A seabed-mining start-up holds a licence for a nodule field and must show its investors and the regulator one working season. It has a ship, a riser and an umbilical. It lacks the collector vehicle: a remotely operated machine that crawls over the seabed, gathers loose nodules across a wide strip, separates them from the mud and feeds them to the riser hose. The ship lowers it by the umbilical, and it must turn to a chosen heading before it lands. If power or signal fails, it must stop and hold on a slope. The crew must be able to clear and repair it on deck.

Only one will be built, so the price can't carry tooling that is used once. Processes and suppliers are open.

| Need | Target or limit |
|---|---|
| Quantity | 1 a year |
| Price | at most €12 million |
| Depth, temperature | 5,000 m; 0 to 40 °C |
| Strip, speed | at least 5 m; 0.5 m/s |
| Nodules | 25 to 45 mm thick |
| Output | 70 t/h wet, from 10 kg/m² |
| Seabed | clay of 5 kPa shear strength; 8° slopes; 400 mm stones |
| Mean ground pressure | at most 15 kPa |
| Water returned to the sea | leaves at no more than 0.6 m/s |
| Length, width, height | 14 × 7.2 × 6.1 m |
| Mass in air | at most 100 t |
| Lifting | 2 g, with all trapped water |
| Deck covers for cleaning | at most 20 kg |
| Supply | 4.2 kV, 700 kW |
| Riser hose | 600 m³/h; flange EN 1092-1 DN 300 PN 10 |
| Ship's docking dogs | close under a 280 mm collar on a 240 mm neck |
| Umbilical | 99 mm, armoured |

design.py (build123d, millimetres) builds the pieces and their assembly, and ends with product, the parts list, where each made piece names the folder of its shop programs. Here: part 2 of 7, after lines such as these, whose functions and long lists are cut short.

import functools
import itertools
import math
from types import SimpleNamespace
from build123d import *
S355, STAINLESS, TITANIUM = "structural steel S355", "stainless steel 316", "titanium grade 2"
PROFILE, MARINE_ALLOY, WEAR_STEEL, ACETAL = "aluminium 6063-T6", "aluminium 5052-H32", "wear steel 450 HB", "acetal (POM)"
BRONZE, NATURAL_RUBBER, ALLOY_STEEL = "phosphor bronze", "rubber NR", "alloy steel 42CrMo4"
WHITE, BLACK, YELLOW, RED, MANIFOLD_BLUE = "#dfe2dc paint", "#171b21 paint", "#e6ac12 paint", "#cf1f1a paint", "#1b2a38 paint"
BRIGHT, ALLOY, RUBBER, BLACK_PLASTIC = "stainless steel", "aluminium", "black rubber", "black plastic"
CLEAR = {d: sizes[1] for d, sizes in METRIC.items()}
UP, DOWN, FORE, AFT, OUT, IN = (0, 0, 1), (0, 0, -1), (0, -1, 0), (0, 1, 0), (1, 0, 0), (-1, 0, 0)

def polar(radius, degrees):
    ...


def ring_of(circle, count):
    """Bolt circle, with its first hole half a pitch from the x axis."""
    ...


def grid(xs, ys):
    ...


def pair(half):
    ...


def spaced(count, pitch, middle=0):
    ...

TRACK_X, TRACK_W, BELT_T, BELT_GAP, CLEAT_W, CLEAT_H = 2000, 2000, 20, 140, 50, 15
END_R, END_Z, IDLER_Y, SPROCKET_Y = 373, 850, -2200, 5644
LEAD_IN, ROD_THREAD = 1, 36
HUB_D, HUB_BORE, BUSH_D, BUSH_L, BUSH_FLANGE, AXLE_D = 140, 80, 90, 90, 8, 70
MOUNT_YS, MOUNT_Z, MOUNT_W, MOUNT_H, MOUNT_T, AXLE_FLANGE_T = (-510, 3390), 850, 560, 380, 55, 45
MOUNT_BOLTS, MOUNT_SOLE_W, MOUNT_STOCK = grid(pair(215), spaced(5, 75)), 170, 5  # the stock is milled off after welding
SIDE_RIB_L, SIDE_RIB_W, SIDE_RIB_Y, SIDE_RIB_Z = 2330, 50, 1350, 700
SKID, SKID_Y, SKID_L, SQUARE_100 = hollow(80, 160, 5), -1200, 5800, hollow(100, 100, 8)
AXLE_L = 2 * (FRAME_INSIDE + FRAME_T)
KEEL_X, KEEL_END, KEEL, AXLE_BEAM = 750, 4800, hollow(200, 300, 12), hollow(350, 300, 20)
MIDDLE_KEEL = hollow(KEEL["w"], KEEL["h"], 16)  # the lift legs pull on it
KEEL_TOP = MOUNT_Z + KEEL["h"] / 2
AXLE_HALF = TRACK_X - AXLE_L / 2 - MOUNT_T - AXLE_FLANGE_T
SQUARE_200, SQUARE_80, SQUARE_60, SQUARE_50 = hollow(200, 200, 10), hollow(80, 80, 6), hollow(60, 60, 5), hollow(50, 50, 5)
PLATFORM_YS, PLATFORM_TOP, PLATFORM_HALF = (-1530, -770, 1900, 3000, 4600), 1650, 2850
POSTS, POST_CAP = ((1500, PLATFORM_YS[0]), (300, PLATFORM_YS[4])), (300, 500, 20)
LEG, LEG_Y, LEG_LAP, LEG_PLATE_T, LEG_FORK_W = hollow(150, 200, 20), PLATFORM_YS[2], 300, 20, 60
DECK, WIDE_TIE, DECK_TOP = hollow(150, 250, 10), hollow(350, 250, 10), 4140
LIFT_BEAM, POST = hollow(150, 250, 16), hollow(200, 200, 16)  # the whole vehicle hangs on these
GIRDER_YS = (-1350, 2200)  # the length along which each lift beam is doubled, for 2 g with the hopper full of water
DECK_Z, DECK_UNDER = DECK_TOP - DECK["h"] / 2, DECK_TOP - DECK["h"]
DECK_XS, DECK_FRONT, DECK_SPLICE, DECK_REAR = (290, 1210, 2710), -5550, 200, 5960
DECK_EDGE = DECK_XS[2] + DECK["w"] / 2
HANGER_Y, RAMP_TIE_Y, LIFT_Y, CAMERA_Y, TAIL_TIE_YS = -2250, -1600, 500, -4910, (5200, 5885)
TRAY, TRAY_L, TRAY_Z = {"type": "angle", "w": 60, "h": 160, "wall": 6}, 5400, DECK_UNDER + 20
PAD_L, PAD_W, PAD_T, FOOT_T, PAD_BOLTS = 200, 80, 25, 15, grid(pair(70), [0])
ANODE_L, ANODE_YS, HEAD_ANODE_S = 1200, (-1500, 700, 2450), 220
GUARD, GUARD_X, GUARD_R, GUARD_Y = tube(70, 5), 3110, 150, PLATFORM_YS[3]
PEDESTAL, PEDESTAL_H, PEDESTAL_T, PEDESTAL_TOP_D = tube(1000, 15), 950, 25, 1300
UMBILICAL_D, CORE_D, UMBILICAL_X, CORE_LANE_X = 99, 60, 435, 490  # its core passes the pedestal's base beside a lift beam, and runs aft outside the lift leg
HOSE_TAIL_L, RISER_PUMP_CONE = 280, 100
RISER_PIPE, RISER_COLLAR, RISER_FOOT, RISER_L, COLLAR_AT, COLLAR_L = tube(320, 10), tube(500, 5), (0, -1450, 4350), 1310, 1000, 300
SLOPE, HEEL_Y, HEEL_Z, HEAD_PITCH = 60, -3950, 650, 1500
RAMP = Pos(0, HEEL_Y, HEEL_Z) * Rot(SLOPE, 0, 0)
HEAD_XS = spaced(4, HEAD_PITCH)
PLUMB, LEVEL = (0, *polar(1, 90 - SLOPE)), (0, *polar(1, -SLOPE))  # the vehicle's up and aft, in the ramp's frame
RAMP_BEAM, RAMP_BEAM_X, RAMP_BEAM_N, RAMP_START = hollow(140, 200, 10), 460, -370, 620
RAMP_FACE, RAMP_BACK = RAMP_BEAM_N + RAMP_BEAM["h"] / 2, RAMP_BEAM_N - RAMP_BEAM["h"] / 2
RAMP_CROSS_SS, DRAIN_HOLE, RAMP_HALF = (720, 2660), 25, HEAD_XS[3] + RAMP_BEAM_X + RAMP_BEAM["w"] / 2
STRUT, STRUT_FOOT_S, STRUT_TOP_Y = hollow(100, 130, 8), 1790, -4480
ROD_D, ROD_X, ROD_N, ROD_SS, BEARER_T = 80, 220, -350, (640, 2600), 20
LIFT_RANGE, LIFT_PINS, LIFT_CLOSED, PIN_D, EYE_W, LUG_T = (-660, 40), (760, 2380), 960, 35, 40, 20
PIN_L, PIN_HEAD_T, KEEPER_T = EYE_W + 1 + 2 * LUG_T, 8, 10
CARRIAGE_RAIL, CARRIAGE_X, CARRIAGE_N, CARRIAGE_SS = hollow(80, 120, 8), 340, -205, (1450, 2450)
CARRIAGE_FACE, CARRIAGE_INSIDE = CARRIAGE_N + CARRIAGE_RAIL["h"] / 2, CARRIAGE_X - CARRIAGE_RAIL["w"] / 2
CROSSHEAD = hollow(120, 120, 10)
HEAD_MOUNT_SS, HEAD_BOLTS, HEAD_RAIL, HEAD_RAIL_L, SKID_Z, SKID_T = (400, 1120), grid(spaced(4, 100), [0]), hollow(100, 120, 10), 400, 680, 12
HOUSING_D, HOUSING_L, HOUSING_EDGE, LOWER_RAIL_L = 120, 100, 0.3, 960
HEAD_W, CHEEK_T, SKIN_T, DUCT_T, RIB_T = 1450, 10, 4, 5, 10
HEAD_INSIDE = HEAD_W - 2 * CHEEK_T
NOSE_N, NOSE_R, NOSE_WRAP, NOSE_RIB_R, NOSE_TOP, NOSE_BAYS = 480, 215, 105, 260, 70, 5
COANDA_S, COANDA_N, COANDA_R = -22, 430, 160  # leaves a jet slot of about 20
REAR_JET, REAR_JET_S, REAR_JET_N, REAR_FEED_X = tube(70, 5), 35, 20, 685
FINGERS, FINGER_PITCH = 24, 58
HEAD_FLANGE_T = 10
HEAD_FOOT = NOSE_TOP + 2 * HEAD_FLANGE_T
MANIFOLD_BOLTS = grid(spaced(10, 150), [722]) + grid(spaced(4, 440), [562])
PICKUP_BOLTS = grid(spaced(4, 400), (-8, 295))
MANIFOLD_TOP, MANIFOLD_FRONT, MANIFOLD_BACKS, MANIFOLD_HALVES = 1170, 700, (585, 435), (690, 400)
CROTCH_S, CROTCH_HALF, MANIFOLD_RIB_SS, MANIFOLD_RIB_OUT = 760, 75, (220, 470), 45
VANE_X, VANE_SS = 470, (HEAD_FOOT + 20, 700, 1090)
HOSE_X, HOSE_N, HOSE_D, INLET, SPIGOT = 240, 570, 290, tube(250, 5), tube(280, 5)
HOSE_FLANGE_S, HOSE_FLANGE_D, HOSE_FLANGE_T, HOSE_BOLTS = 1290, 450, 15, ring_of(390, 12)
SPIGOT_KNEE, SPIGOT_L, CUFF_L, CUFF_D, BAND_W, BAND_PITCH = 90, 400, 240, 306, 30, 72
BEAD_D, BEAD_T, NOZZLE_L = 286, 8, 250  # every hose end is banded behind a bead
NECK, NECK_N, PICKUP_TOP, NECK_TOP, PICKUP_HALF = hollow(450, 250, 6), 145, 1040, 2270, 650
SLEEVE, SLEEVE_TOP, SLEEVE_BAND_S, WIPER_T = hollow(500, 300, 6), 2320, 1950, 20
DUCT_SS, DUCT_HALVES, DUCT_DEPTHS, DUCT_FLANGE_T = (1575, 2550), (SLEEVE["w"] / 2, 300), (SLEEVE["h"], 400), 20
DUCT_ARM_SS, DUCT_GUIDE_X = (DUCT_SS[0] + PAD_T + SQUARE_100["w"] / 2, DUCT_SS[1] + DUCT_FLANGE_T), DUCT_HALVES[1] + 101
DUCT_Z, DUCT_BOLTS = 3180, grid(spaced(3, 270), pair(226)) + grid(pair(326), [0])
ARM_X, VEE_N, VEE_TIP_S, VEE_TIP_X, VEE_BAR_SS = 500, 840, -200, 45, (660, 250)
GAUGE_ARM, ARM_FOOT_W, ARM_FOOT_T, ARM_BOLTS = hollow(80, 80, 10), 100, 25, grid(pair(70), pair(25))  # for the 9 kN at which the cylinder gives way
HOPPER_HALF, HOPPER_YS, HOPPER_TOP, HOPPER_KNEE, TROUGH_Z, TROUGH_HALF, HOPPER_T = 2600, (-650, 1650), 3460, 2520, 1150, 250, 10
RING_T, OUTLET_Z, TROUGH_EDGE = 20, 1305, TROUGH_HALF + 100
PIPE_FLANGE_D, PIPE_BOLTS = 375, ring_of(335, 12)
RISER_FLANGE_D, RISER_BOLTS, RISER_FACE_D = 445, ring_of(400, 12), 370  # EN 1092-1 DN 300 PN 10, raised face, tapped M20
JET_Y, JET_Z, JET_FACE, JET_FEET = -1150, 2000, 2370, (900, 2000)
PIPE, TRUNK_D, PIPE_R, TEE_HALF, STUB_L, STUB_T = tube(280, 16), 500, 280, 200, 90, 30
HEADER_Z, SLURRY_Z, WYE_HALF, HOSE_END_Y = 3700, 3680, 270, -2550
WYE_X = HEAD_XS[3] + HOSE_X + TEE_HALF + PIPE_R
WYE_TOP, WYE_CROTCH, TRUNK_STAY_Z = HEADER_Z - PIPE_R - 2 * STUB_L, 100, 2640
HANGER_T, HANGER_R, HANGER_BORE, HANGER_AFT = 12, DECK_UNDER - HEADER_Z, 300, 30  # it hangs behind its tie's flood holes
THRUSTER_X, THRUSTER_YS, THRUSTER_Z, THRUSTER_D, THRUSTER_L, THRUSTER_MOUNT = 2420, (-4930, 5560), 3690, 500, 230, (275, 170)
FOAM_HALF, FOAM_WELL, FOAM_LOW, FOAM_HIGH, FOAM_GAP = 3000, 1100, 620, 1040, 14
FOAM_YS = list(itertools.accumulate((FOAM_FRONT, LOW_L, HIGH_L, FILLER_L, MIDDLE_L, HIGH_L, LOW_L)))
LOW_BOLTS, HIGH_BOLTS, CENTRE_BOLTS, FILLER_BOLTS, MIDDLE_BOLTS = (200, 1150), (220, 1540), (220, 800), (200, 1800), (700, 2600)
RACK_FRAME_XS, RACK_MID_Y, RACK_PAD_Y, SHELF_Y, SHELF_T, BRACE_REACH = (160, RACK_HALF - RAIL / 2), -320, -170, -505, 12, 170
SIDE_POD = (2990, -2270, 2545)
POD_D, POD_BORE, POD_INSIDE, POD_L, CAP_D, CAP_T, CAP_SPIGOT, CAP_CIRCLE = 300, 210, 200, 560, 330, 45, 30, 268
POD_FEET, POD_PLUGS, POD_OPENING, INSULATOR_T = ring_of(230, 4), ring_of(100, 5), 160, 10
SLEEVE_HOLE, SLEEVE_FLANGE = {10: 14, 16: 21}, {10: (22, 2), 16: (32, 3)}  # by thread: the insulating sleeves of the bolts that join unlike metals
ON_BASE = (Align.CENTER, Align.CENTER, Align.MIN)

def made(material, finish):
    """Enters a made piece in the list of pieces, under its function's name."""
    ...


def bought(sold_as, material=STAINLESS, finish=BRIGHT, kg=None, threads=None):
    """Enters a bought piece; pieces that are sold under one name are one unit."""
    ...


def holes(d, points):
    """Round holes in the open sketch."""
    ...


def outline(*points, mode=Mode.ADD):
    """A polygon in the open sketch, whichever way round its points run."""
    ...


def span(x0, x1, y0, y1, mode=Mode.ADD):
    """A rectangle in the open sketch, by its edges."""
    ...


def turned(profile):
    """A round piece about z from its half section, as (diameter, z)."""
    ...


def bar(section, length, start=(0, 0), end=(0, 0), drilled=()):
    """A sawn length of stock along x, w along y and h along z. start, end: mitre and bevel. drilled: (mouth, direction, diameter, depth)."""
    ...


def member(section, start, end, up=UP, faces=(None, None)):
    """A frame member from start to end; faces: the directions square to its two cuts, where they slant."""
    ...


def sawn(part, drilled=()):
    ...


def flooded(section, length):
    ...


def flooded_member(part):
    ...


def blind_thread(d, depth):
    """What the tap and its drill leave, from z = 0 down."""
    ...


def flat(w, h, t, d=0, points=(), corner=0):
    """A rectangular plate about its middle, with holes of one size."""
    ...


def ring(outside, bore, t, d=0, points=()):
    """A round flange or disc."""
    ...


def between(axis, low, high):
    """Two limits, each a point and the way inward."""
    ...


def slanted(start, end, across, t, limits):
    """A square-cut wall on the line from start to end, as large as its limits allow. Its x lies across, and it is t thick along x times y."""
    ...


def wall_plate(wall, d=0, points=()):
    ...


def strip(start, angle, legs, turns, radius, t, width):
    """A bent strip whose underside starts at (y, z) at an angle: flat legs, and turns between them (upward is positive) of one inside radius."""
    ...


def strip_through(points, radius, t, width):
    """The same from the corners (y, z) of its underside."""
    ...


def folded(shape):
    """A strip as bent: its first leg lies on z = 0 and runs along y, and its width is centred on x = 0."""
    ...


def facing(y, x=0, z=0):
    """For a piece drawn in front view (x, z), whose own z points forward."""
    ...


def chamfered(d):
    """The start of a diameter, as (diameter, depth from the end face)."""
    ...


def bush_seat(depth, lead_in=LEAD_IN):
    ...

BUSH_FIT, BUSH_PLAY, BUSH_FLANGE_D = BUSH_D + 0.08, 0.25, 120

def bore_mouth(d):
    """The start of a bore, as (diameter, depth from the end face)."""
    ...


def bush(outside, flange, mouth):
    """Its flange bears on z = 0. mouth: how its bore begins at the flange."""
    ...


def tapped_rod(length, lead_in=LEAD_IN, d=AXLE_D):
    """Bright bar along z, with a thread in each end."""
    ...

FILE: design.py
# ---------------------------------------------------------------- Main frame

def ramp_point(x, s, n):
    return tuple((RAMP * Pos(x, s, n)).position)


def ramp_s(z, n):
    """How far up the slope the line n reaches the height z."""
    return (z - HEEL_Z - n * PLUMB[2]) / PLUMB[1]


def in_ramp(y, z):
    """A place in the vehicle's side view, as (s, n)."""
    return tuple((RAMP.inverse() * Pos(0, y, z)).position)[1:]


RAMP_NORMAL = (0, *polar(1, 90 + SLOPE))
CROSS_BACK = RAMP_BACK - SQUARE_200["h"]
KEEL_NOSE = ramp_point(KEEL_X, ramp_s(MOUNT_Z, CROSS_BACK), CROSS_BACK)
FRONT_KEEL = member(KEEL, KEEL_NOSE, (KEEL_X, MOUNT_YS[0] - AXLE_BEAM["w"] / 2, MOUNT_Z), faces=(RAMP_NORMAL, None))
KEEL_INSIDE, BRACE_YS = KEEL_X - KEEL["w"] / 2, (-2500, -900)
KEEL_BRACE = member(SQUARE_100, (-KEEL_INSIDE, BRACE_YS[0], MOUNT_Z), (KEEL_INSIDE, BRACE_YS[1], MOUNT_Z), faces=(OUT, OUT))
BRACE_WAY = Vector(2 * KEEL_INSIDE, BRACE_YS[0] - BRACE_YS[1]).normalized()
BRACE_SIDE = Vector(-BRACE_WAY.Y, -BRACE_WAY.X)
BRACE_CROSSING = Vector(0, sum(BRACE_YS) / 2, MOUNT_Z)
HALF_BRACE = member(SQUARE_100, tuple(BRACE_CROSSING + BRACE_WAY * (SQUARE_100["w"] / 2 / BRACE_WAY.dot(BRACE_SIDE))), (KEEL_INSIDE, BRACE_YS[0], MOUNT_Z),
                    faces=(tuple(BRACE_SIDE), OUT))
RAMP_RUNNER = member(RAMP_BEAM, (RAMP_BEAM_X, RAMP_START, RAMP_BEAM_N), (RAMP_BEAM_X, ramp_s(DECK_UNDER, RAMP_BEAM_N), RAMP_BEAM_N), faces=(None, PLUMB))
DECK_STRUT = member(STRUT, ramp_point(0, STRUT_FOOT_S, RAMP_FACE), (0, STRUT_TOP_Y, DECK_UNDER), faces=(RAMP_NORMAL, UP))
STAY_FOOT = ramp_point(POSTS[0][0], RAMP_CROSS_SS[1], CROSS_BACK)
RAMP_STAY = member(SQUARE_100, STAY_FOOT, (STAY_FOOT[0], POSTS[0][1] - SQUARE_200["w"] / 2, STAY_FOOT[2]), faces=(RAMP_NORMAL, None))
ARM_STAY = member(SQUARE_80, (DUCT_GUIDE_X + 10, DUCT_ARM_SS[1] + SQUARE_100["w"] / 2, 200), (DUCT_GUIDE_X + 10, DUCT_ARM_SS[1] + 560, RAMP_FACE), up=OUT, faces=(AFT, UP))
FOAM_ROWS = [(FOAM_YS[0], 1, LOW_BOLTS), (FOAM_YS[1], 1, HIGH_BOLTS), (FOAM_YS[1], 1, CENTRE_BOLTS), (FOAM_YS[2], 1, FILLER_BOLTS), (FOAM_YS[3], 1, MIDDLE_BOLTS),
             (FOAM_YS[5], -1, HIGH_BOLTS), (FOAM_YS[5], -1, CENTRE_BOLTS), (FOAM_YS[6], -1, LOW_BOLTS)]
FOAM_BOLT_YS = sorted({start + way * y for start, way, ys in FOAM_ROWS for y in ys})


@made(S355, WHITE)
def make_axle_beam():
    return flooded(AXLE_BEAM, 2 * AXLE_HALF)


@made(S355, WHITE)
def make_axle_flange():
    """Once the main frame is welded, both flanges of a side are drilled from one jig that spans them, and faced to one plane"""
    return flat(MOUNT_W, MOUNT_H, AXLE_FLANGE_T, CLEAR[24], MOUNT_BOLTS, 20)


@made(S355, WHITE)
def make_front_keel():
    return flooded_member(FRONT_KEEL)


@made(S355, WHITE)
def make_middle_keel():
    return flooded(MIDDLE_KEEL, MOUNT_YS[1] - MOUNT_YS[0] - AXLE_BEAM["w"])


@made(S355, WHITE)
def make_rear_keel():
    return bar(KEEL, KEEL_END - MOUNT_YS[1] - AXLE_BEAM["w"] / 2)


@made(S355, WHITE)
def make_keel_brace():
    return flooded_member(KEEL_BRACE)


@made(S355, WHITE)
def make_keel_half_brace():
    return flooded_member(HALF_BRACE)


@made(S355, WHITE)
def make_platform_post():
    return flooded(POST, PLATFORM_TOP - SQUARE_200["h"] - KEEL_TOP)


@made(S355, WHITE)
def make_platform_beam():
    return flooded(SQUARE_200, 2 * PLATFORM_HALF)


@made(S355, WHITE)
def make_deck_post():
    return flooded(POST, DECK_UNDER - POST_CAP[2] - PLATFORM_TOP)


@made(S355, WHITE)
def make_post_cap():
    """It leads all four walls of a post into the webs of the deck. Its slot clears a float's bolt beside each rear post"""
    with BuildPart() as plate:
        add(flat(*POST_CAP, corner=20))
        with BuildSketch():
            with Locations((0, FOAM_BOLT_YS[-2] - POSTS[1][1])):
                SlotOverall(70, 50)
        extrude(amount=POST_CAP[2], mode=Mode.SUBTRACT)
    return plate.part


# Behind the hopper a leg runs straight from each lift girder to the keel's post. At 2 g with the hopper full it pulls 550 kN and bends with 100 kN m: 235 MPa.
# Lap plates on its fore and aft faces take this into the girder's webs, and past the platform beam into the post
GIRDER_UNDER = DECK_UNDER - LIFT_BEAM["h"]
LIFT_LEG = member(LEG, (KEEL_X, LEG_Y, PLATFORM_TOP), (DECK_XS[0], LEG_Y, GIRDER_UNDER), up=AFT, faces=(UP, UP))


def leg_edges(z):
    """The leg's inner and outer edge at a height, in front view."""
    x = KEEL_X + (DECK_XS[0] - KEEL_X) * (z - PLATFORM_TOP) / (GIRDER_UNDER - PLATFORM_TOP)
    return [(x + dx, z) for dx in pair(LEG["w"] / 2)]


@made(S355, WHITE)
def make_lift_leg():
    return flooded_member(LIFT_LEG)


@made(S355, WHITE)
def make_leg_fork_plate():
    with BuildPart() as plate:
        with BuildSketch():
            inner, outer = spaced(2, LIFT_BEAM["w"] + 2 * LEG_FORK_W, DECK_XS[0])
            top, root = DECK_UNDER - 20, GIRDER_UNDER - LEG_FORK_W
            outline((inner, top), (inner, root), *leg_edges(GIRDER_UNDER - LEG_LAP), (outer, root), (outer, top))
            span(*spaced(2, LIFT_BEAM["w"] + 0.4, DECK_XS[0]), GIRDER_UNDER, DECK_UNDER, mode=Mode.SUBTRACT)
        extrude(amount=LEG_PLATE_T)
    return plate.part


LAP_W = POST["w"] - 30


@made(S355, WHITE)
def make_leg_foot_plate():
    with BuildPart() as plate:
        with BuildSketch():
            waist, foot = PLATFORM_TOP - SQUARE_200["h"] / 2, PLATFORM_TOP - SQUARE_200["h"] - LEG_LAP
            inner, outer = spaced(2, LAP_W + 2 * LEG_FORK_W, KEEL_X)
            outline((KEEL_X - LAP_W / 2, foot), (inner, waist), *leg_edges(PLATFORM_TOP + LEG_LAP), (outer, waist), (KEEL_X + LAP_W / 2, foot))
        extrude(amount=LEG_PLATE_T)
    return plate.part


@made(S355, WHITE)
def make_keel_lap_plate():
    """It joins the side walls of the post under a lift leg to the keel's webs"""
    return flat(LAP_W, 480, FOOT_T, corner=20)


def deck_holes(section, start, end):
    """The bolt holes of a deck beam, which also let the sea flood it."""
    return [((y - start, 0, way * DECK["h"] / 2), (0, 0, -way), CLEAR[20], section["wall"] + 2) for way in pair(1) for y in FOAM_BOLT_YS if start < y < end]


@made(S355, WHITE)
def make_front_deck_beam():
    return bar(DECK, DECK_SPLICE - DECK_FRONT, drilled=deck_holes(DECK, DECK_FRONT, DECK_SPLICE))


@made(S355, WHITE)
def make_rear_deck_beam():
    return bar(DECK, DECK_REAR - DECK_SPLICE, drilled=deck_holes(DECK, DECK_SPLICE, DECK_REAR))


@made(S355, WHITE)
def make_front_lift_beam():
    return bar(LIFT_BEAM, DECK_SPLICE - DECK_FRONT, drilled=deck_holes(LIFT_BEAM, DECK_FRONT, DECK_SPLICE))


@made(S355, WHITE)
def make_rear_lift_beam():
    return bar(LIFT_BEAM, DECK_REAR - DECK_SPLICE, drilled=deck_holes(LIFT_BEAM, DECK_SPLICE, DECK_REAR))


@made(S355, WHITE)
def make_lift_girder():
    """Welded under a lift beam along both edges, it bridges the beam's splice and the pedestal"""
    return bar(LIFT_BEAM, GIRDER_YS[1] - GIRDER_YS[0], (0, -45), (0, 45))


@made(S355, WHITE)
def make_centre_tie():
    return flooded(DECK, 2 * DECK_XS[0] - DECK["w"])


@made(S355, WHITE)
def make_inner_tie():
    return flooded(DECK, DECK_XS[1] - DECK_XS[0] - DECK["w"])


@made(S355, WHITE)
def make_outer_tie():
    return flooded(DECK, DECK_XS[2] - DECK_XS[1] - DECK["w"])


@made(S355, WHITE)
def make_ramp_tie():
    return flooded(WIDE_TIE, DECK_XS[2] - DECK_XS[1] - DECK["w"])


@made(S355, WHITE)
def make_cable_rail():
    return bar(SQUARE_100, 2 * DECK_EDGE)


@made(S355, WHITE)
def make_cable_tray():
    return bar(TRAY, TRAY_L)


CROSS_BEAM_HOLES = [((RAMP_HALF + x, -SQUARE_200["w"] / 2, 0), AFT, DRAIN_HOLE, SQUARE_200["wall"] + 2) for x in spaced(12, HEAD_PITCH / 3)]


@made(S355, WHITE)
def make_ramp_cross_beam():
    """A row of holes in its underside drains it."""
    return bar(SQUARE_200, 2 * RAMP_HALF, drilled=CROSS_BEAM_HOLES)


@made(S355, WHITE)
def make_ramp_beam():
    return sawn(RAMP_RUNNER)


@made(S355, WHITE)
def make_ramp_stay():
    return flooded_member(RAMP_STAY)


@made(S355, WHITE)
def make_deck_strut():
    return flooded_member(DECK_STRUT)


@made(S355, WHITE)
def make_duct_arm():
    return bar(SQUARE_100, 290 - RAMP_FACE)


@made(S355, WHITE)
def make_duct_arm_stay():
    return flooded_member(ARM_STAY)


@made(S355, WHITE)
def make_rod_bearer():
    with BuildPart() as plate:
        with BuildSketch():
            half = RAMP_BEAM_X - RAMP_BEAM["w"] / 2
            outline((-half, RAMP_BACK), (half, RAMP_BACK), (half, ROD_N - 20), (ROD_X + 50, ROD_N + 70), (-ROD_X - 50, ROD_N + 70), (-half, ROD_N - 20))
            holes(ROD_D + 0.5, [(ROD_X, ROD_N)])
            with Locations((-ROD_X, ROD_N)):
                SlotCenterToCenter(6, ROD_D + 0.5, mode=Mode.SUBTRACT)  # the second rod finds its place from the carriage, and its keepers then clamp it
        extrude(amount=BEARER_T)
    return plate.part


def lug(reach, heel=0):
    """Its foot lies at reach behind the pin; heel: how far it runs out to one side."""
    with BuildPart() as plate:
        with BuildSketch():
            Circle(45)
            span(-reach, 0, -45, 45)
            if heel:
                span(-reach, 45, -heel, 0)
            holes(PIN_D + 0.3, [(0, 0)])
        extrude(amount=LUG_T)
    return plate.part


@made(S355, WHITE)
def make_cylinder_foot_lug():
    return lug(ROD_N - RAMP_BACK)


@made(S355, WHITE)
def make_pipe_hanger():
    """A header slides in from behind with its beaded nozzles already fused on; split collars then close round the pipes."""
    with BuildPart() as plate:
        with BuildSketch():
            SlotCenterToCenter(2 * HOSE_X, 2 * HANGER_R)
            span(*pair(HOSE_X + HANGER_R), 0, HANGER_R)
            holes(HANGER_BORE, grid(pair(HOSE_X), [0]))
            holes(12, [(middle + x, y) for middle in pair(HOSE_X) for x, y in PIPE_BOLTS])
        extrude(amount=HANGER_T)
    return plate.part


@made(S355, WHITE)
def make_hanger_gusset():
    with BuildPart() as plate:
        with BuildSketch():
            outline(*grid(pair(DECK["w"] / 2), [HANGER_R]), *grid(spaced(2, -2 * HANGER_T, HANGER_AFT), [0]))
        extrude(amount=RIB_T)
    return plate.part


@made(S355, BLACK)
def make_pipe_half_collar():
    with BuildPart() as plate:
        with BuildSketch():
            Circle(PIPE_FLANGE_D / 2)
            holes(PIPE["d"] + 1, [(0, 0)])
            holes(CLEAR[12], PIPE_BOLTS)
            span(1, PIPE_FLANGE_D, *pair(PIPE_FLANGE_D), mode=Mode.INTERSECT)
        extrude(amount=HANGER_T)
    return plate.part


# A stay from each end of the ramp's upper cross beam steadies the jet trunk, by a plate that lies on the front branch of its wye
WYE_H = WYE_TOP - JET_Z - TRUNK_D
WYE_SPLAY = math.degrees(math.atan2(WYE_HALF - WYE_CROTCH, WYE_H))
STAY_X, STAY_FACE = HEAD_XS[3] + RAMP_BEAM_X, Vector(0, *polar(1, 180 + WYE_SPLAY))
STAY_PLATE = Pos(STAY_X, JET_Y - WYE_CROTCH, JET_Z + TRUNK_D) * Rot(WYE_SPLAY, 0, 0) * facing(-PIPE["d"] / 2, 0, TRUNK_STAY_Z - JET_Z - TRUNK_D + 30)
STAY_END = (STAY_PLATE * Pos(0, 0, FOOT_T)).position
STAY_N = RAMP_BACK - SQUARE_200["h"]
TRUNK_STAY = member(SQUARE_100, ramp_point(STAY_X, ramp_s(STAY_END.Z, STAY_N), STAY_N), tuple(STAY_END), faces=(RAMP_NORMAL, tuple(STAY_FACE)))


@made(S355, WHITE)
def make_trunk_stay():
    return flooded_member(TRUNK_STAY)


@made(S355, WHITE)
def make_trunk_stay_plate():
    with BuildPart() as plate:
        with BuildSketch() as face:
            span(-70, WYE_X - STAY_X + 70, *pair(65))
            fillet(face.vertices(), 15)
        extrude(amount=FOOT_T)
    return plate.part


@made(S355, WHITE)
def make_pad():
    return flat(PAD_L, PAD_W, PAD_T, 16, PAD_BOLTS, 10)


@made(S355, WHITE)
def make_foot():
    return flat(PAD_L, PAD_W + 20, FOOT_T, CLEAR[16], PAD_BOLTS, 10)


@made(S355, WHITE)
def make_seat():
    return flat(100, 100, PAD_T, 20, [(0, 0)], 10)


@made(S355, WHITE)
def make_platform_end_plate():
    return flat(SQUARE_200["w"], SQUARE_200["h"], PAD_T, 16, PAD_BOLTS, SQUARE_200["r"])


THRUSTER_LUG_X = THRUSTER_X + polar(THRUSTER_MOUNT[1], 45)[0]


@made(S355, WHITE)
def make_thruster_lug():
    with BuildPart() as plate:
        with BuildSketch():
            reach = DECK_XS[2] - DECK["w"] / 2 - THRUSTER_LUG_X
            outline((reach, -120), (reach, 120), (-90, 100), (-90, -100))
            holes(16, [polar(x, -45) for x, _ in PAD_BOLTS])
        extrude(amount=PAD_T)
    return plate.part


POD_REACH = SIDE_POD[0] - RAMP_HALF


@made(S355, WHITE)
def make_pod_shelf():
    with BuildPart() as plate:
        with BuildSketch():
            Circle(CAP_D / 2 + 15)
            outline((0, -CAP_D / 2 - 15), (0, CAP_D / 2 + 15), (-POD_REACH, 40), (-POD_REACH, -260))
            holes(POD_OPENING, [(0, 0)])
            holes(SLEEVE_HOLE[10], POD_FEET)
        extrude(amount=SHELF_T)
    return plate.part


POD_GUARD_H = 220


@made(S355, BLACK)
def make_pod_guard():
    return flat(150, POD_GUARD_H, DUCT_T, corner=5)


@made(S355, WHITE)
def make_pedestal_base():
    with BuildPart() as plate:
        with BuildSketch():
            RectangleRounded(2 * FOAM_WELL - 100, 1400, 100)
            Circle(180, mode=Mode.SUBTRACT)
            holes(80, [(UMBILICAL_X, 0)])
        extrude(amount=PEDESTAL_T)
    return plate.part


@made(S355, WHITE)
def make_pedestal_tube():
    return bar(PEDESTAL, PEDESTAL_H)


@made(S355, WHITE)
def make_pedestal_gusset():
    with BuildPart() as plate:
        with BuildSketch():
            outline((PEDESTAL["d"] / 2, 0), (700, 0), (700, 80), (PEDESTAL_TOP_D / 2 - 20, PEDESTAL_H), (PEDESTAL["d"] / 2, PEDESTAL_H))
        extrude(amount=LUG_T)
    return plate.part


# The dogs of the ship's docking head close under the square shoulder of the bullet's collar. The umbilical enters through a bell mouth, and its armour wires
# are splayed and potted in a cone 4.5 diameters long. That is done on a stand with the bullet upside down, and the bullet is then bolted into the pedestal.
# At 2 g with the hopper full, each of its 20 bolts takes 110 kN of the 210 at which it yields
BULLET_D, BULLET_BORE, BULLET_H, BULLET_FLANGE_D, BULLET_FLANGE_T, BULLET_FOOT_D = 300, 104, 340, 480, 60, 290
BULLET_BOLTS, BULLET_SEAT_D, BULLET_SEAT_T = [polar(205, 18 * k) for k in range(20)], 560, 60
BELL_D, BELL_L, THROAT_L, SOCKET_D, SOCKET_L = 140, 150, 90, 220, 450
BULLET_ROOT = BELL_L + THROAT_L + SOCKET_L - BULLET_H
# Turned profiles, as (diameter, depth from the nose or from the foot)
BULLET = [(180, 0), (280, 70), (280, 120), (240, 120), (240, 210), (BULLET_D, 240), (BULLET_D, BULLET_H - BULLET_FLANGE_T - 10),
          (BULLET_D + 20, BULLET_H - BULLET_FLANGE_T), (BULLET_FLANGE_D, BULLET_H - BULLET_FLANGE_T)]
BULLET_FOOT = [(BULLET_FOOT_D, 0), (BULLET_FOOT_D, BULLET_ROOT - BULLET_SEAT_T - 20), (BULLET_D, BULLET_ROOT - BULLET_SEAT_T), (BULLET_D, BULLET_ROOT), (BULLET_FLANGE_D, BULLET_ROOT)]


@made(S355, WHITE)
def make_pedestal_top():
    return ring(PEDESTAL_TOP_D, BULLET_SEAT_D + 0.3, PEDESTAL_T, 150, [polar(385, 90 * k) for k in range(4)])  # a hand guides the umbilical's core through the holes


@made(S355, WHITE)
def make_bullet_seat():
    return ring(BULLET_SEAT_D, BULLET_D + 4, BULLET_SEAT_T, 24, BULLET_BOLTS)


def bullet_bore(over=0):
    """Bell mouth, throat and cone; over: how far it runs on past each end."""
    top, foot, flare = BULLET_H, -BULLET_ROOT, (BELL_D - BULLET_BORE) / 2
    with BuildPart() as bore:
        with BuildSketch(Plane.XZ):
            with BuildLine():
                throat = (BULLET_BORE / 2, top - BELL_L)
                TangentArc(throat, (BULLET_BORE / 2 + flare, top), tangent=(0, 1))
                Polyline(*dict.fromkeys([(BELL_D / 2, top), (BELL_D / 2, top + over), (0, top + over), (0, foot - over), (SOCKET_D / 2, foot - over), (SOCKET_D / 2, foot),
                                         (BULLET_BORE / 2, foot + SOCKET_L), throat]))
            make_face()
        revolve(axis=Axis.Z)
    return bore.part


@made(ALLOY_STEEL, WHITE)
def make_latch_bullet():
    """Turned from a forging; its flange bears on z = 0. The cone is bored from its wide end, and the bell mouth is turned smooth from the nose."""
    with BuildPart() as bullet:
        add(turned([(d, BULLET_H - depth) for d, depth in [(0, 0), *BULLET]] + [(d, depth - BULLET_ROOT) for d, depth in [(0, 0), *BULLET_FOOT][::-1]]))
        add(bullet_bore(), mode=Mode.SUBTRACT)
        with Locations(*BULLET_BOLTS):
            Cylinder(CLEAR[24] / 2, BULLET_FLANGE_T, align=ON_BASE, mode=Mode.SUBTRACT)
    return bullet.part


@bought("socketing resin, poured round the umbilical's splayed armour wires", "epoxy", BLACK_PLASTIC, 14)
def make_armour_plug():
    return turned([(CORE_D + 1, 0), (SOCKET_D - 0.1, 0), (BULLET_BORE - 0.1, SOCKET_L), (CORE_D + 1, SOCKET_L)])


@made(S355, WHITE)
def make_pedestal_web():
    """Four of them take the vehicle's weight from the bullet's seat to the tube and the base"""
    with BuildPart() as plate:
        with BuildSketch():
            wall, root, rim = PEDESTAL["d"] / 2 - PEDESTAL["wall"] - 0.2, BULLET_D / 2 + 15, BULLET_SEAT_D / 2 + 0.2
            ledge = PEDESTAL_H + PEDESTAL_T - BULLET_SEAT_T
            outline((root + 25, 0), (wall, 0), (wall, PEDESTAL_H), (rim, PEDESTAL_H), (rim, ledge), (root, ledge))
        extrude(amount=PEDESTAL_T)
    return plate.part


RISER_WAY = Vector(0, *polar(1, 135))


@made(S355, WHITE)
def make_riser_base():
    with BuildPart() as plate:
        with BuildSketch():
            span(*pair(DECK_XS[0] + 60), HANGER_Y - 60, RISER_FOOT[1] - 60)
        extrude(amount=FOOT_T)
    return plate.part

@made(S355, WHITE)
def make_riser_cheek():
    with BuildPart() as plate:
        with BuildSketch() as face:
            y, z = RISER_FOOT[1:]
            outline((y - 80, DECK_TOP + FOOT_T), (y + 80, z + 60), (y - 350, z + 560), (y - 400, z + 860), (y - 520, z + 800), (y - 830, z + 500), (y - 640, z + 330),
                    (y - 780, DECK_TOP + FOOT_T))
            fillet(face.vertices().filter_by(lambda v: v.Y > z), 50)
            holes(150, [(y - 450, z + 60)])
        extrude(amount=FOOT_T)
    return plate.part


@made(S355, WHITE)
def make_riser_pipe():
    return bar(RISER_PIPE, RISER_L)


RISER_FLANGE_BACK = [(RISER_PIPE["d"], 0), (RISER_PIPE["d"], 15), (RISER_FLANGE_D, 15)]
RISER_FLANGE_FACE, RISER_FLANGE_L = [(RISER_FACE_D, 0), (RISER_FACE_D, 4), (RISER_FLANGE_D, 4)], 45
RISER_BORE_D = RISER_PIPE["d"] - 2 * RISER_PIPE["wall"]


@made(STAINLESS, BLACK)
def make_riser_flange():
    """The swivel flange of the jumper hose is bolted to it, on a gasket."""
    with BuildPart() as flange:
        add(turned([(RISER_BORE_D, 0), *RISER_FLANGE_BACK] + [(d, RISER_FLANGE_L - depth) for d, depth in [(RISER_BORE_D, 0), *RISER_FLANGE_FACE][::-1]]))
        with Locations(*RISER_BOLTS):
            Cylinder(10, RISER_FLANGE_L, align=ON_BASE, mode=Mode.SUBTRACT)
    return flange.part


RISER_RIB_L = 700


@made(S355, WHITE)
def make_riser_cheek_rib():
    return flat(RISER_RIB_L, SIDE_RIB_W, RIB_T)


@made(S355, WHITE)
def make_riser_reducer():
    return ring(RISER_PIPE["d"], SPIGOT["d"] - 2 * SPIGOT["wall"], RIB_T)


@made(S355, WHITE)
def make_riser_hose_tail():
    # Takes the slurry hose
    return bar(SPIGOT, HOSE_TAIL_L - BEAD_T)


@made(S355, YELLOW)
def make_riser_collar():
    return bar(RISER_COLLAR, COLLAR_L)


@made(S355, YELLOW)
def make_riser_collar_ring():
    return ring(RISER_COLLAR["d"], RISER_PIPE["d"] + 0.3, RIB_T, 30, ring_of(410, 2))  # the holes flood the collar


GUARD_LEGS = (PLATFORM_HALF + PAD_T + FOOT_T, TRACK_X + AXLE_L / 2 + PAD_T + FOOT_T)
GUARD_ZS = (PLATFORM_TOP - SQUARE_200["h"] / 2, END_Z)
STAY_FLOOD = [((GUARD_LEGS[1] + 100, 0, END_Z - GUARD["d"] / 2), UP, CLEAR[10], GUARD["wall"] + 2)]


@made(S355, WHITE)
def make_track_stay():
    """A bent tube round the band's outer edge, from the platform to the track frame. Its feet are tacked on with the track in place."""
    with BuildPart() as stay:
        with BuildLine():
            FilletPolyline((GUARD_LEGS[0], 0, GUARD_ZS[0]), (GUARD_X, 0, GUARD_ZS[0]), (GUARD_X, 0, GUARD_ZS[1]), (GUARD_LEGS[1], 0, GUARD_ZS[1]), radius=GUARD_R)
        with BuildSketch(Plane((GUARD_LEGS[0], 0, GUARD_ZS[0]), z_dir=OUT)):
            Circle(GUARD["d"] / 2)
            Circle(GUARD["d"] / 2 - GUARD["wall"], mode=Mode.SUBTRACT)
        sweep()
        for mouth, way, d, depth in STAY_FLOOD:
            with Locations(Plane(mouth, z_dir=way)):
                Cylinder(d / 2, depth, align=ON_BASE, mode=Mode.SUBTRACT)
    return stay.part


# Twelve anodes give 13 A, where paint and bare steel ask 11; each head, which its bushes insulate, has its own
@bought(f"aluminium anode, {ANODE_L} long, 28 kg, steel-cored, bolt-on", "aluminium", ALLOY, 28)
def make_anode():
    with BuildPart() as anode:
        with BuildSketch(Plane.YZ):
            outline((-55, 0), (55, 0), (40, 90), (-40, 90))
        extrude(amount=ANODE_L / 2, both=True)
        with Locations(*[(x, y, 90) for x, y in PAD_BOLTS]):
            CounterBoreHole(CLEAR[16] / 2, 24, 90 - FOOT_T)
    return anode.part


# ---------------------------------------------------------------- Head lifts

@made(STAINLESS, BRIGHT)
def make_guide_rod():
    # Too long for the lathe, so its ends are sawn and the bushes carry the lead-in
    return tapped_rod(ROD_SS[1] - ROD_SS[0], 0, ROD_D)


@made(STAINLESS, BRIGHT)
def make_rod_keeper():
    return ring(110, CLEAR[20], KEEPER_T)


PIN_HEAD_D, PIN_THREAD = 50, 22
PIN_SHANK = chamfered(PIN_D) + [(PIN_D, PIN_L), (PIN_HEAD_D, PIN_L)]


@made(STAINLESS, BRIGHT)
def make_pivot_pin():
    with BuildPart() as pin:
        add(turned([(d, depth - PIN_L) for d, depth in [(0, 0), *PIN_SHANK]] + [(d, PIN_HEAD_T - depth) for d, depth in [(0, 0), *chamfered(PIN_HEAD_D)][::-1]]))
        with Locations(Pos(0, 0, -PIN_L) * Rot(180, 0, 0)):
            add(blind_thread(12, PIN_THREAD), mode=Mode.SUBTRACT)
    return pin.part


@made(STAINLESS, BRIGHT)
def make_pin_keeper():
    return ring(PIN_HEAD_D, CLEAR[12], PIN_HEAD_T)


LIFT_CYLINDER = "subsea hydraulic cylinder 80/45 x 700, eye ends for 35 mm pins, 180 bar, with stroke encoder and load-holding valves"
LIFT_PORTS = (90, 830)


def cylinder_eye(z, way):
    with BuildPart() as eye:
        with BuildSketch(Plane.YZ):
            with Locations((0, z)):
                Circle(35)
            span(-28, 28, z, z + 50 * way)
            holes(PIN_D + 0.2, [(0, z)])
        extrude(amount=EYE_W / 2, both=True)
    return eye.part


@bought(LIFT_CYLINDER, "steel", RED, 22)
def make_lift_cylinder_barrel():
    with BuildPart() as barrel:
        add(turned([(0, 49), (95, 49), (95, 905), (45.1, 905), (45.1, 840), (80, 840), (80, 75), (0, 75)]))
        add(cylinder_eye(0, 1))
        with Locations(*[(0, 55, z) for z in LIFT_PORTS]):
            Box(40, 26, 40)
    return barrel.part


@bought(LIFT_CYLINDER, "steel, hard chromed", "chrome", 14)
def make_lift_cylinder_rod():
    with BuildPart() as rod:
        add(turned([(0, 75), (79.9, 75), (79.9, 140), (45, 140), (45, LIFT_CLOSED - 48), (0, LIFT_CLOSED - 48)]))
        add(cylinder_eye(LIFT_CLOSED, -1))
    return rod.part


CARRIAGE_SIDE = member(CARRIAGE_RAIL, (CARRIAGE_X, ramp_s(SKID_Z + SKID_T, CARRIAGE_N), CARRIAGE_N), (CARRIAGE_X, CARRIAGE_SS[1] + BEARER_T, CARRIAGE_N), faces=(PLUMB, None))


@made(S355, WHITE)
def make_carriage_rail():
    return sawn(CARRIAGE_SIDE)


def carriage_plate(notch):
    with BuildPart() as plate:
        with BuildSketch() as face:
            span(*pair(CARRIAGE_INSIDE), ROD_N - 85, CARRIAGE_FACE)
            fillet(face.vertices().group_by(Axis.Y)[0], 60)
            holes(HOUSING_D + 0.3, grid(pair(ROD_X), [ROD_N]))
            if notch:
                with Locations((0, ROD_N - 60)):
                    SlotOverall(260, notch, rotation=90, mode=Mode.SUBTRACT)
        extrude(amount=BEARER_T)
    return plate.part


@made(S355, WHITE)
def make_carriage_lower_plate():
    return carriage_plate(140)


@made(S355, WHITE)
def make_carriage_upper_plate():
    return carriage_plate(0)


@made(S355, WHITE)
def make_cylinder_rod_lug():
    return lug(CARRIAGE_SS[1] - LIFT_PINS[1], CARRIAGE_N - CROSSHEAD["h"] / 2 - ROD_N)


@made(S355, WHITE)
def make_carriage_crosshead():
    """It takes the cylinder's force, and the twist of it, from the lugs to the rails"""
    return flooded(CROSSHEAD, 2 * CARRIAGE_INSIDE)


@made(S355, WHITE)
def make_bush_housing():
    """Its seat is bored in line with its fellow after welding."""
    end = bush_seat(LEAD_IN, HOUSING_EDGE)[1::-1] + chamfered(HOUSING_D)
    return turned(end + [(d, HOUSING_L - z) for d, z in end[::-1]])


# A slide's acetal bush runs in sea water. Cold and depth loosen it in its housing, so it is caught between its flange and a barb
SLIDE_PLAY, BARB_D, BARB_L = 1, BUSH_D + 1.6, 9
SLIDE_BUSH_L = BARB_L + HOUSING_L + 0.3
SLIDE_BUSH = [(BUSH_FIT - 2, 0), (BARB_D, BARB_L - 3), (BARB_D, BARB_L), (BUSH_FIT, BARB_L), (BUSH_FIT, SLIDE_BUSH_L), (BUSH_FLANGE_D, SLIDE_BUSH_L)]


@made(ACETAL, "white plastic")
def make_guide_bush():
    return bush(SLIDE_BUSH, BUSH_FLANGE, bore_mouth(ROD_D + SLIDE_PLAY))


@made(ACETAL, "white plastic")
def make_gauge_bush():
    return bush(SLIDE_BUSH, BUSH_FLANGE, bore_mouth(AXLE_D + SLIDE_PLAY))


@made(S355, WHITE)
def make_carriage_mount_plate():
    with BuildPart() as plate:
        with BuildSketch():
            RectangleRounded(2 * ARM_X + ARM_FOOT_W, PAD_L, 10)
            holes(CLEAR[16], HEAD_BOLTS)
            holes(16, [(middle + x, y) for middle in pair(ARM_X) for y, x in ARM_BOLTS])
        extrude(amount=BEARER_T)
    return plate.part


@made(S355, WHITE)
def make_carriage_gusset():
    """Two of them carry each end of the upper mount plate, on which a gauge arm stands"""
    with BuildPart() as plate:
        with BuildSketch():
            root, tip = CARRIAGE_X + CARRIAGE_RAIL["w"] / 2, ARM_X + ARM_FOOT_W / 2 - 10
            outline((root, CARRIAGE_FACE), (tip, CARRIAGE_FACE), (tip, CARRIAGE_FACE - 30), (root, CARRIAGE_FACE - CARRIAGE_RAIL["h"] + 10))
        extrude(amount=FOOT_T)
    return plate.part


@made(S355, WHITE)
def make_carriage_skid():
    with BuildPart() as plate:
        with BuildSketch():
            outline((-690, -130), (690, -130), (690, -90), (440, 130), (-440, 130), (-690, -90))
            with Locations(*grid(pair(150), [-25])):
                RectangleRounded(240, 120, 55, mode=Mode.SUBTRACT)
            holes(110, grid(pair(ROD_X), [115]))  # the guide rods' way in
        extrude(amount=SKID_T)
    return plate.part


# ---------------------------------------------------------------- Collector heads

NOSE_SKIN = strip((NOSE_TOP, NOSE_N + NOSE_R), 180, [NOSE_TOP, 5], [NOSE_WRAP], NOSE_R - SKIN_T, SKIN_T, HEAD_INSIDE)
COANDA_PLATE = strip((NOSE_TOP, COANDA_N + COANDA_R), 180, [NOSE_TOP - COANDA_S] * 2, [180], COANDA_R - SKIN_T, SKIN_T, HEAD_INSIDE)
HEAD_EDGES = (-30, NOSE_N + NOSE_RIB_R)
JET_INLET = (*pair(MANIFOLD_HALVES[0] - 10), MANIFOLD_BACKS[0] + 10, MANIFOLD_FRONT - 10)
PICKUP_NS = (NECK_N - NECK["h"] / 2, NECK_N + NECK["h"] / 2)
HEAD_RAIL_N = PICKUP_NS[0] - HEAD_RAIL["h"] / 2
PICKUP_MOUTH = (*pair(PICKUP_HALF - 10), PICKUP_NS[0] + DUCT_T, PICKUP_NS[1] - DUCT_T)


@made(STAINLESS, BRIGHT)
def make_nose_top_plate():
    with BuildPart() as plate:
        with BuildSketch():
            span(*pair(HEAD_W / 2), *HEAD_EDGES)
            span(*JET_INLET, mode=Mode.SUBTRACT)
            span(*PICKUP_MOUTH, mode=Mode.SUBTRACT)
            with Locations(*grid(pair(340), [COANDA_N])):
                SlotOverall(600, 180, mode=Mode.SUBTRACT)
            holes(32, grid(pair(REAR_FEED_X), [REAR_JET_N]))
            holes(10, MANIFOLD_BOLTS + PICKUP_BOLTS)
        extrude(amount=HEAD_FLANGE_T)
    return plate.part


@made(STAINLESS, BRIGHT)
def make_nose_skin():
    return folded(NOSE_SKIN)


@made(STAINLESS, BRIGHT)
def make_coanda_plate():
    return folded(COANDA_PLATE)


@made(STAINLESS, BRIGHT)
def make_nose_cheek():
    with BuildPart() as cheek:
        with BuildSketch():
            heel = REAR_JET["d"] / 2 + 15
            lean = math.degrees(math.atan2(NOSE_N - REAR_JET_N, -REAR_JET_S) + math.acos((heel - NOSE_RIB_R) / math.hypot(NOSE_N - REAR_JET_N, REAR_JET_S)))
            with Locations((0, NOSE_N)):
                Circle(NOSE_RIB_R)
            with Locations((REAR_JET_S, REAR_JET_N)):
                Circle(heel)
            sole = [tuple(Vector(centre) + Vector(polar(r, lean)))[:2] for centre, r in (((0, NOSE_N), NOSE_RIB_R), ((REAR_JET_S, REAR_JET_N), heel))]
            outline(*sole, (REAR_JET_S, HEAD_EDGES[0]), (NOSE_TOP, HEAD_EDGES[0]), (NOSE_TOP, HEAD_EDGES[1]), (0, HEAD_EDGES[1]))
            span(NOSE_TOP, 400, -100, 900, mode=Mode.SUBTRACT)
            with BuildSketch(mode=Mode.PRIVATE) as window:
                with Locations((COANDA_S, COANDA_N)):
                    Circle(COANDA_R - 15)
                span(NOSE_TOP - 45, 400, 0, 900, mode=Mode.SUBTRACT)
            add(window.sketch, mode=Mode.SUBTRACT)
            holes(20, [(REAR_JET_S, REAR_JET_N)])
        extrude(amount=CHEEK_T)
    return cheek.part


@made(STAINLESS, BRIGHT)
def make_nose_boss():
    """It guards the plug through which the rear jet tube is rodded."""
    return ring(REAR_JET["d"], 48, CHEEK_T)


@made(STAINLESS, BRIGHT)
def make_nose_rib():
    with BuildPart() as rib:
        with BuildSketch():
            with Locations((0, NOSE_N)):
                Circle(NOSE_RIB_R)
                Circle(NOSE_R + 0.1, mode=Mode.SUBTRACT)
                outline((0, 0), (0, 400), (-400, 400), polar(600, 90 + NOSE_WRAP), mode=Mode.INTERSECT)
            span(0, NOSE_TOP, NOSE_N + NOSE_R + 0.1, NOSE_N + NOSE_RIB_R)
        extrude(amount=RIB_T)
    return rib.part


@made(STAINLESS, BRIGHT)
def make_guide_finger():
    """The row of them screens the mouth: stones and nodules too thick to pass between them stay on the seabed, and can't lodge in the pumps."""
    with BuildPart() as finger:
        with BuildSketch():
            outline(*[in_ramp(HEEL_Y + y, HEEL_Z + z) for y, z in ((-20, 15), (-400, 15), (-400, 60), (-250, 115), (-20, 65))])
            holes(2 * COANDA_R + 0.2, [(COANDA_S, COANDA_N)])
            holes(REAR_JET["d"] + 0.2, [(REAR_JET_S, REAR_JET_N)])
        extrude(amount=SKIN_T)
    return finger.part


def rear_jet_holes():
    # Its nozzles blow up the duct; a hose from the manifold feeds each end
    r, aim = REAR_JET["d"] / 2, Vector(0, *polar(1, 50))
    nozzles = [(Vector(HEAD_INSIDE / 2 + x, 0, 0) + aim * r, -aim, 7, 10) for x in spaced(11, 2 * FINGER_PITCH)]
    return nozzles + [((HEAD_INSIDE / 2 + x, r, 0), FORE, 25, 12) for x in pair(REAR_FEED_X)]


@made(STAINLESS, BRIGHT)
def make_rear_jet_tube():
    return bar(REAR_JET, HEAD_INSIDE, drilled=rear_jet_holes())


@made(S355, BLACK)
def make_pickup_flange():
    with BuildPart() as plate:
        with BuildSketch():
            span(*pair(HEAD_W / 2), HEAD_EDGES[0], PICKUP_NS[1] + 45)
            span(*PICKUP_MOUTH, mode=Mode.SUBTRACT)
            holes(32, grid(pair(REAR_FEED_X), [REAR_JET_N]))
            holes(CLEAR[10], PICKUP_BOLTS)
        extrude(amount=HEAD_FLANGE_T)
    return plate.part


PICKUP_SIDE = slanted((PICKUP_HALF, HEAD_FOOT, 0), (NECK["w"] / 2, PICKUP_TOP, 0), UP, DUCT_T,
                      between(AFT, HEAD_FOOT, PICKUP_TOP) + between(UP, PICKUP_NS[0] + DUCT_T, PICKUP_NS[1] - DUCT_T))


@made(S355, BLACK)
def make_pickup_face():
    with BuildPart() as plate:
        with BuildSketch():
            outline((-PICKUP_HALF, HEAD_FOOT), (PICKUP_HALF, HEAD_FOOT), (NECK["w"] / 2, PICKUP_TOP), (-NECK["w"] / 2, PICKUP_TOP))
        extrude(amount=DUCT_T)
    return plate.part


@made(S355, BLACK)
def make_pickup_gusset():
    with BuildPart() as plate:
        with BuildSketch():
            outline((HEAD_FOOT, PICKUP_NS[0]), (HEAD_FOOT, HEAD_EDGES[0]), (HEAD_FOOT + 10, HEAD_EDGES[0]), (HEAD_FOOT + 60, PICKUP_NS[0] - 10), (HEAD_FOOT + 60, PICKUP_NS[0]))
        extrude(amount=DUCT_T)
    return plate.part


@made(S355, BLACK)
def make_pickup_side():
    return wall_plate(PICKUP_SIDE)


def duct_flange(half, depth, opening, t, d=0, points=()):
    """A rectangular flange round an opening (width, depth)."""
    with BuildPart() as flange:
        with BuildSketch():
            RectangleRounded(2 * half, depth, 15)
            RectangleRounded(*opening, 5, mode=Mode.SUBTRACT)
            if points:
                holes(d, points)
        extrude(amount=t)
    return flange.part


@made(S355, BLACK)
def make_neck_collar():
    return duct_flange(NECK["w"] / 2 + 20, NECK["h"] + 40, (NECK["w"] - 14, NECK["h"] - 14), HEAD_FLANGE_T)


@made(S355, WHITE)
def make_pickup_neck():
    return bar(NECK, NECK_TOP - PICKUP_TOP - HEAD_FLANGE_T)


@made(S355, BLACK)
def make_head_rail():
    return bar(HEAD_RAIL, HEAD_RAIL_L)


@made(S355, BLACK)
def make_head_lower_rail():
    """It reaches to the pickup's side walls, as the face between them is thin"""
    return bar(HEAD_RAIL, LOWER_RAIL_L)


@made(S355, BLACK)
def make_head_pad():
    return flat(HEAD_RAIL_L, PAD_W, PAD_T, 16, HEAD_BOLTS, 10)


MANIFOLD_LEVELS = between(AFT, HEAD_FOOT, MANIFOLD_TOP)
MANIFOLD_BACK = slanted((0, HEAD_FOOT, MANIFOLD_BACKS[0]), (0, MANIFOLD_TOP, MANIFOLD_BACKS[1]), OUT, DUCT_T, MANIFOLD_LEVELS)
MANIFOLD_ROOM = [MANIFOLD_BACK.inside, ((0, 0, MANIFOLD_FRONT - DUCT_T), DOWN)]
MANIFOLD_SIDE = slanted((MANIFOLD_HALVES[0], HEAD_FOOT, 0), (MANIFOLD_HALVES[1], MANIFOLD_TOP, 0), UP, DUCT_T, MANIFOLD_LEVELS + MANIFOLD_ROOM)
CROTCH_SIDE = slanted((0, CROTCH_S, 0), (CROTCH_HALF, MANIFOLD_TOP, 0), DOWN, DUCT_T, between(AFT, CROTCH_S - 2, MANIFOLD_TOP) + MANIFOLD_ROOM + [((0, 0, 0), OUT)])
REAR_FEED_AT = (620, 560)  # on the manifold's side: forward, and up from its foot


def manifold_face(bottom, top):
    """Two legs that join into one wide foot."""
    crotch = bottom + (top - bottom) * (CROTCH_S - HEAD_FOOT) / (MANIFOLD_TOP - HEAD_FOOT)
    half = [(MANIFOLD_HALVES[0], bottom), (MANIFOLD_HALVES[1], top), (CROTCH_HALF, top)]
    with BuildPart() as plate:
        with BuildSketch():
            outline(*half, (0, crotch), *[(-x, y) for x, y in half[::-1]])
        extrude(amount=DUCT_T)
    return plate.part


@made(S355, MANIFOLD_BLUE)
def make_manifold_front():
    return manifold_face(HEAD_FOOT, MANIFOLD_TOP)


@made(S355, MANIFOLD_BLUE)
def make_manifold_back():
    ys = [y for _, y in MANIFOLD_BACK.points]
    return manifold_face(min(ys), max(ys))


@made(S355, MANIFOLD_BLUE)
def make_manifold_side():
    return wall_plate(MANIFOLD_SIDE, 32, [REAR_FEED_AT])


@made(S355, MANIFOLD_BLUE)
def make_manifold_crotch():
    return wall_plate(CROTCH_SIDE)


def manifold_vane(top):
    """Spreads the jet water, and ties front and back against its pressure. It is welded to the front through slots, which are left out"""
    point, normal = MANIFOLD_BACK.inside
    with BuildPart() as vane:
        with BuildSketch():
            outline(*[(s, point.Z - (s - point.Y) * normal.Y / normal.Z) for s in (VANE_SS[0], top)], *[(s, MANIFOLD_FRONT - DUCT_T) for s in (top, VANE_SS[0])])
        extrude(amount=DUCT_T)
    return vane.part


@made(S355, MANIFOLD_BLUE)
def make_manifold_short_vane():
    return manifold_vane(VANE_SS[1])


@made(S355, MANIFOLD_BLUE)
def make_manifold_long_vane():
    return manifold_vane(VANE_SS[2])


@made(STAINLESS, BRIGHT)
def make_manifold_flange():
    with BuildPart() as plate:
        with BuildSketch():
            span(*pair(HEAD_W / 2), MANIFOLD_BACKS[0] - 42, HEAD_EDGES[1])
            span(*JET_INLET, mode=Mode.SUBTRACT)
            holes(CLEAR[10], MANIFOLD_BOLTS)
        extrude(amount=HEAD_FLANGE_T)
    return plate.part


def manifold_rib(s):
    """A frame round the manifold, open at the back."""
    f = (s - HEAD_FOOT) / (MANIFOLD_TOP - HEAD_FOOT)
    half, back = [low + (high - low) * f for low, high in (MANIFOLD_HALVES, MANIFOLD_BACKS)]
    with BuildPart() as rib:
        with BuildSketch() as face:
            span(*pair(min(half + 110, HEAD_W / 2)), back - 40, MANIFOLD_FRONT + MANIFOLD_RIB_OUT)
            fillet(face.vertices(), 12)
            span(*pair(half + 0.2), back - 50, MANIFOLD_FRONT, mode=Mode.SUBTRACT)
        extrude(amount=FOOT_T)
    return rib.part


@made(S355, BLACK)
def make_manifold_lower_rib():
    return manifold_rib(MANIFOLD_RIB_SS[0])


@made(S355, BLACK)
def make_manifold_upper_rib():
    return manifold_rib(MANIFOLD_RIB_SS[1])


@made(S355, MANIFOLD_BLUE)
def make_manifold_cap():
    return flat(350, 290, HEAD_FLANGE_T, INLET["d"] - 2 * INLET["wall"], [(0, 0)], 12)


@made(S355, BLACK)
def make_manifold_inlet():
    return bar(INLET, HOSE_FLANGE_S - HOSE_FLANGE_T - MANIFOLD_TOP - HEAD_FLANGE_T)


@made(S355, BLACK)
def make_inlet_flange():
    return ring(HOSE_FLANGE_D, INLET["d"] - 2 * INLET["wall"], HOSE_FLANGE_T, 12, HOSE_BOLTS)


SPIGOT_BEND = Vector(0, HOSE_FLANGE_S + HOSE_FLANGE_T + SPIGOT_KNEE, HOSE_N)
SPIGOT_MITRE = tuple(Vector(AFT) + Vector(PLUMB))
SPIGOT_FOOT = member(SPIGOT, (0, HOSE_FLANGE_S + HOSE_FLANGE_T, HOSE_N), tuple(SPIGOT_BEND), faces=(None, SPIGOT_MITRE))
SPIGOT_TAIL = member(SPIGOT, tuple(SPIGOT_BEND), tuple(SPIGOT_BEND + Vector(PLUMB) * (SPIGOT_L - BEAD_T)), faces=(SPIGOT_MITRE, None))


@made(S355, WHITE)
def make_spigot_flange():
    return ring(HOSE_FLANGE_D, SPIGOT["d"] - 2 * SPIGOT["wall"], HOSE_FLANGE_T, CLEAR[12], HOSE_BOLTS)


@made(S355, WHITE)
def make_spigot_foot():
    return sawn(SPIGOT_FOOT)


@made(S355, WHITE)
def make_spigot_tail():
    return sawn(SPIGOT_TAIL)


@made(S355, WHITE)
def make_hose_bead():
    return ring(BEAD_D, SPIGOT["d"] - 2 * SPIGOT["wall"], BEAD_T)


def beaded(bore, length):
    """The end of a bought hose nozzle, as (diameter, z)."""
    return [(SPIGOT["d"], length - BEAD_T), (BEAD_D, length - BEAD_T), (BEAD_D, length - BEAD_T / 2), (SPIGOT["d"], length), (bore, length)]


@bought("soft cuff of the DN 280 wire-reinforced jet hose", NATURAL_RUBBER, RUBBER)
def make_hose_cuff():
    """It is pushed on tight over the bead, and then banded."""
    bore, step = SPIGOT["d"] - 1, CUFF_L - BEAD_T - 2
    return turned([(bore, 0), (CUFF_D, 0), (CUFF_D, CUFF_L), (BEAD_D - 1, CUFF_L), (BEAD_D - 1, step), (bore, step)])


@bought("heavy band clamp 300-315, 30 wide, with its bolt")
def make_hose_clamp():
    with BuildPart() as clamp:
        with BuildSketch():
            Circle(CUFF_D / 2 + 2)
            span(-35, 35, 0, CUFF_D / 2 + 20)
            Circle(CUFF_D / 2 - 0.5, mode=Mode.SUBTRACT)
        extrude(amount=BAND_W)
    return clamp.part


# ---------------------------------------------------------------- Fixed ducts

SLEEVE_BORE, FLARE_S = [SLEEVE[key] - 2 * SLEEVE["wall"] for key in "wh"], SLEEVE_TOP + RIB_T
DUCT_LEVELS = between(AFT, FLARE_S, DUCT_SS[1])
DUCT_EDGE = Vector(FLARE_S - DUCT_SS[1], DUCT_HALVES[1] - DUCT_HALVES[0])
DUCT_FACE = slanted((0, FLARE_S, -DUCT_DEPTHS[0] / 2), (0, DUCT_SS[1], -DUCT_DEPTHS[1] / 2), OUT, DUCT_T,
                    DUCT_LEVELS + [((way * DUCT_HALVES[0], FLARE_S, 0), (way * DUCT_EDGE.X, DUCT_EDGE.Y, 0)) for way in pair(1)])
DUCT_SIDE = slanted((DUCT_HALVES[0], FLARE_S, 0), (DUCT_HALVES[1], DUCT_SS[1], 0), UP, DUCT_T,
                    DUCT_LEVELS + [tuple(Vector(v.X, v.Y, way * v.Z) for v in DUCT_FACE.inside) for way in pair(1)])
DUCT_OPENING = (2 * (DUCT_HALVES[1] - DUCT_T), DUCT_DEPTHS[1] - 2 * DUCT_T)
DUCT_END = HOPPER_YS[0] - RING_T - DUCT_FLANGE_T


def duct_line(out):
    """The upper duct in side view, so far outside its middle line: up the slope, round two knees, and level to the hopper."""
    n, z = NECK_N + out, DUCT_Z + out
    start, corner = [Vector(ramp_point(0, s, n)[1:]) for s in (DUCT_SS[1] + 2 * DUCT_FLANGE_T, ramp_s(z, n))]
    knee = 150 + 0.4 * out
    return [(p.X, p.Y) for p in (start, corner - Vector(polar(knee, SLOPE)), corner + Vector(knee, 0), Vector(DUCT_END, z))]


DUCT_ROOF = strip_through(duct_line(DUCT_OPENING[1] / 2), 8, DUCT_T, DUCT_OPENING[0])
DUCT_FLOOR = strip_through(duct_line(-DUCT_DEPTHS[1] / 2), 8, DUCT_T, DUCT_OPENING[0])


@made(S355, BLACK)
def make_duct_mouth():
    return duct_flange(RAMP_BEAM_X + 45, DUCT_DEPTHS[0] + 90, SLEEVE_BORE, FOOT_T, CLEAR[16], [(x, y) for x in pair(RAMP_BEAM_X) for y, _ in PAD_BOLTS])


@made(S355, BLACK)
def make_duct_sleeve():
    """The neck of the head slides in it, 19 clear all round."""
    return bar(SLEEVE, SLEEVE_TOP - DUCT_SS[0])


@made(S355, BLACK)
def make_duct_collar():
    return duct_flange(DUCT_HALVES[0] + 30, DUCT_DEPTHS[0] + 60, SLEEVE_BORE, RIB_T)
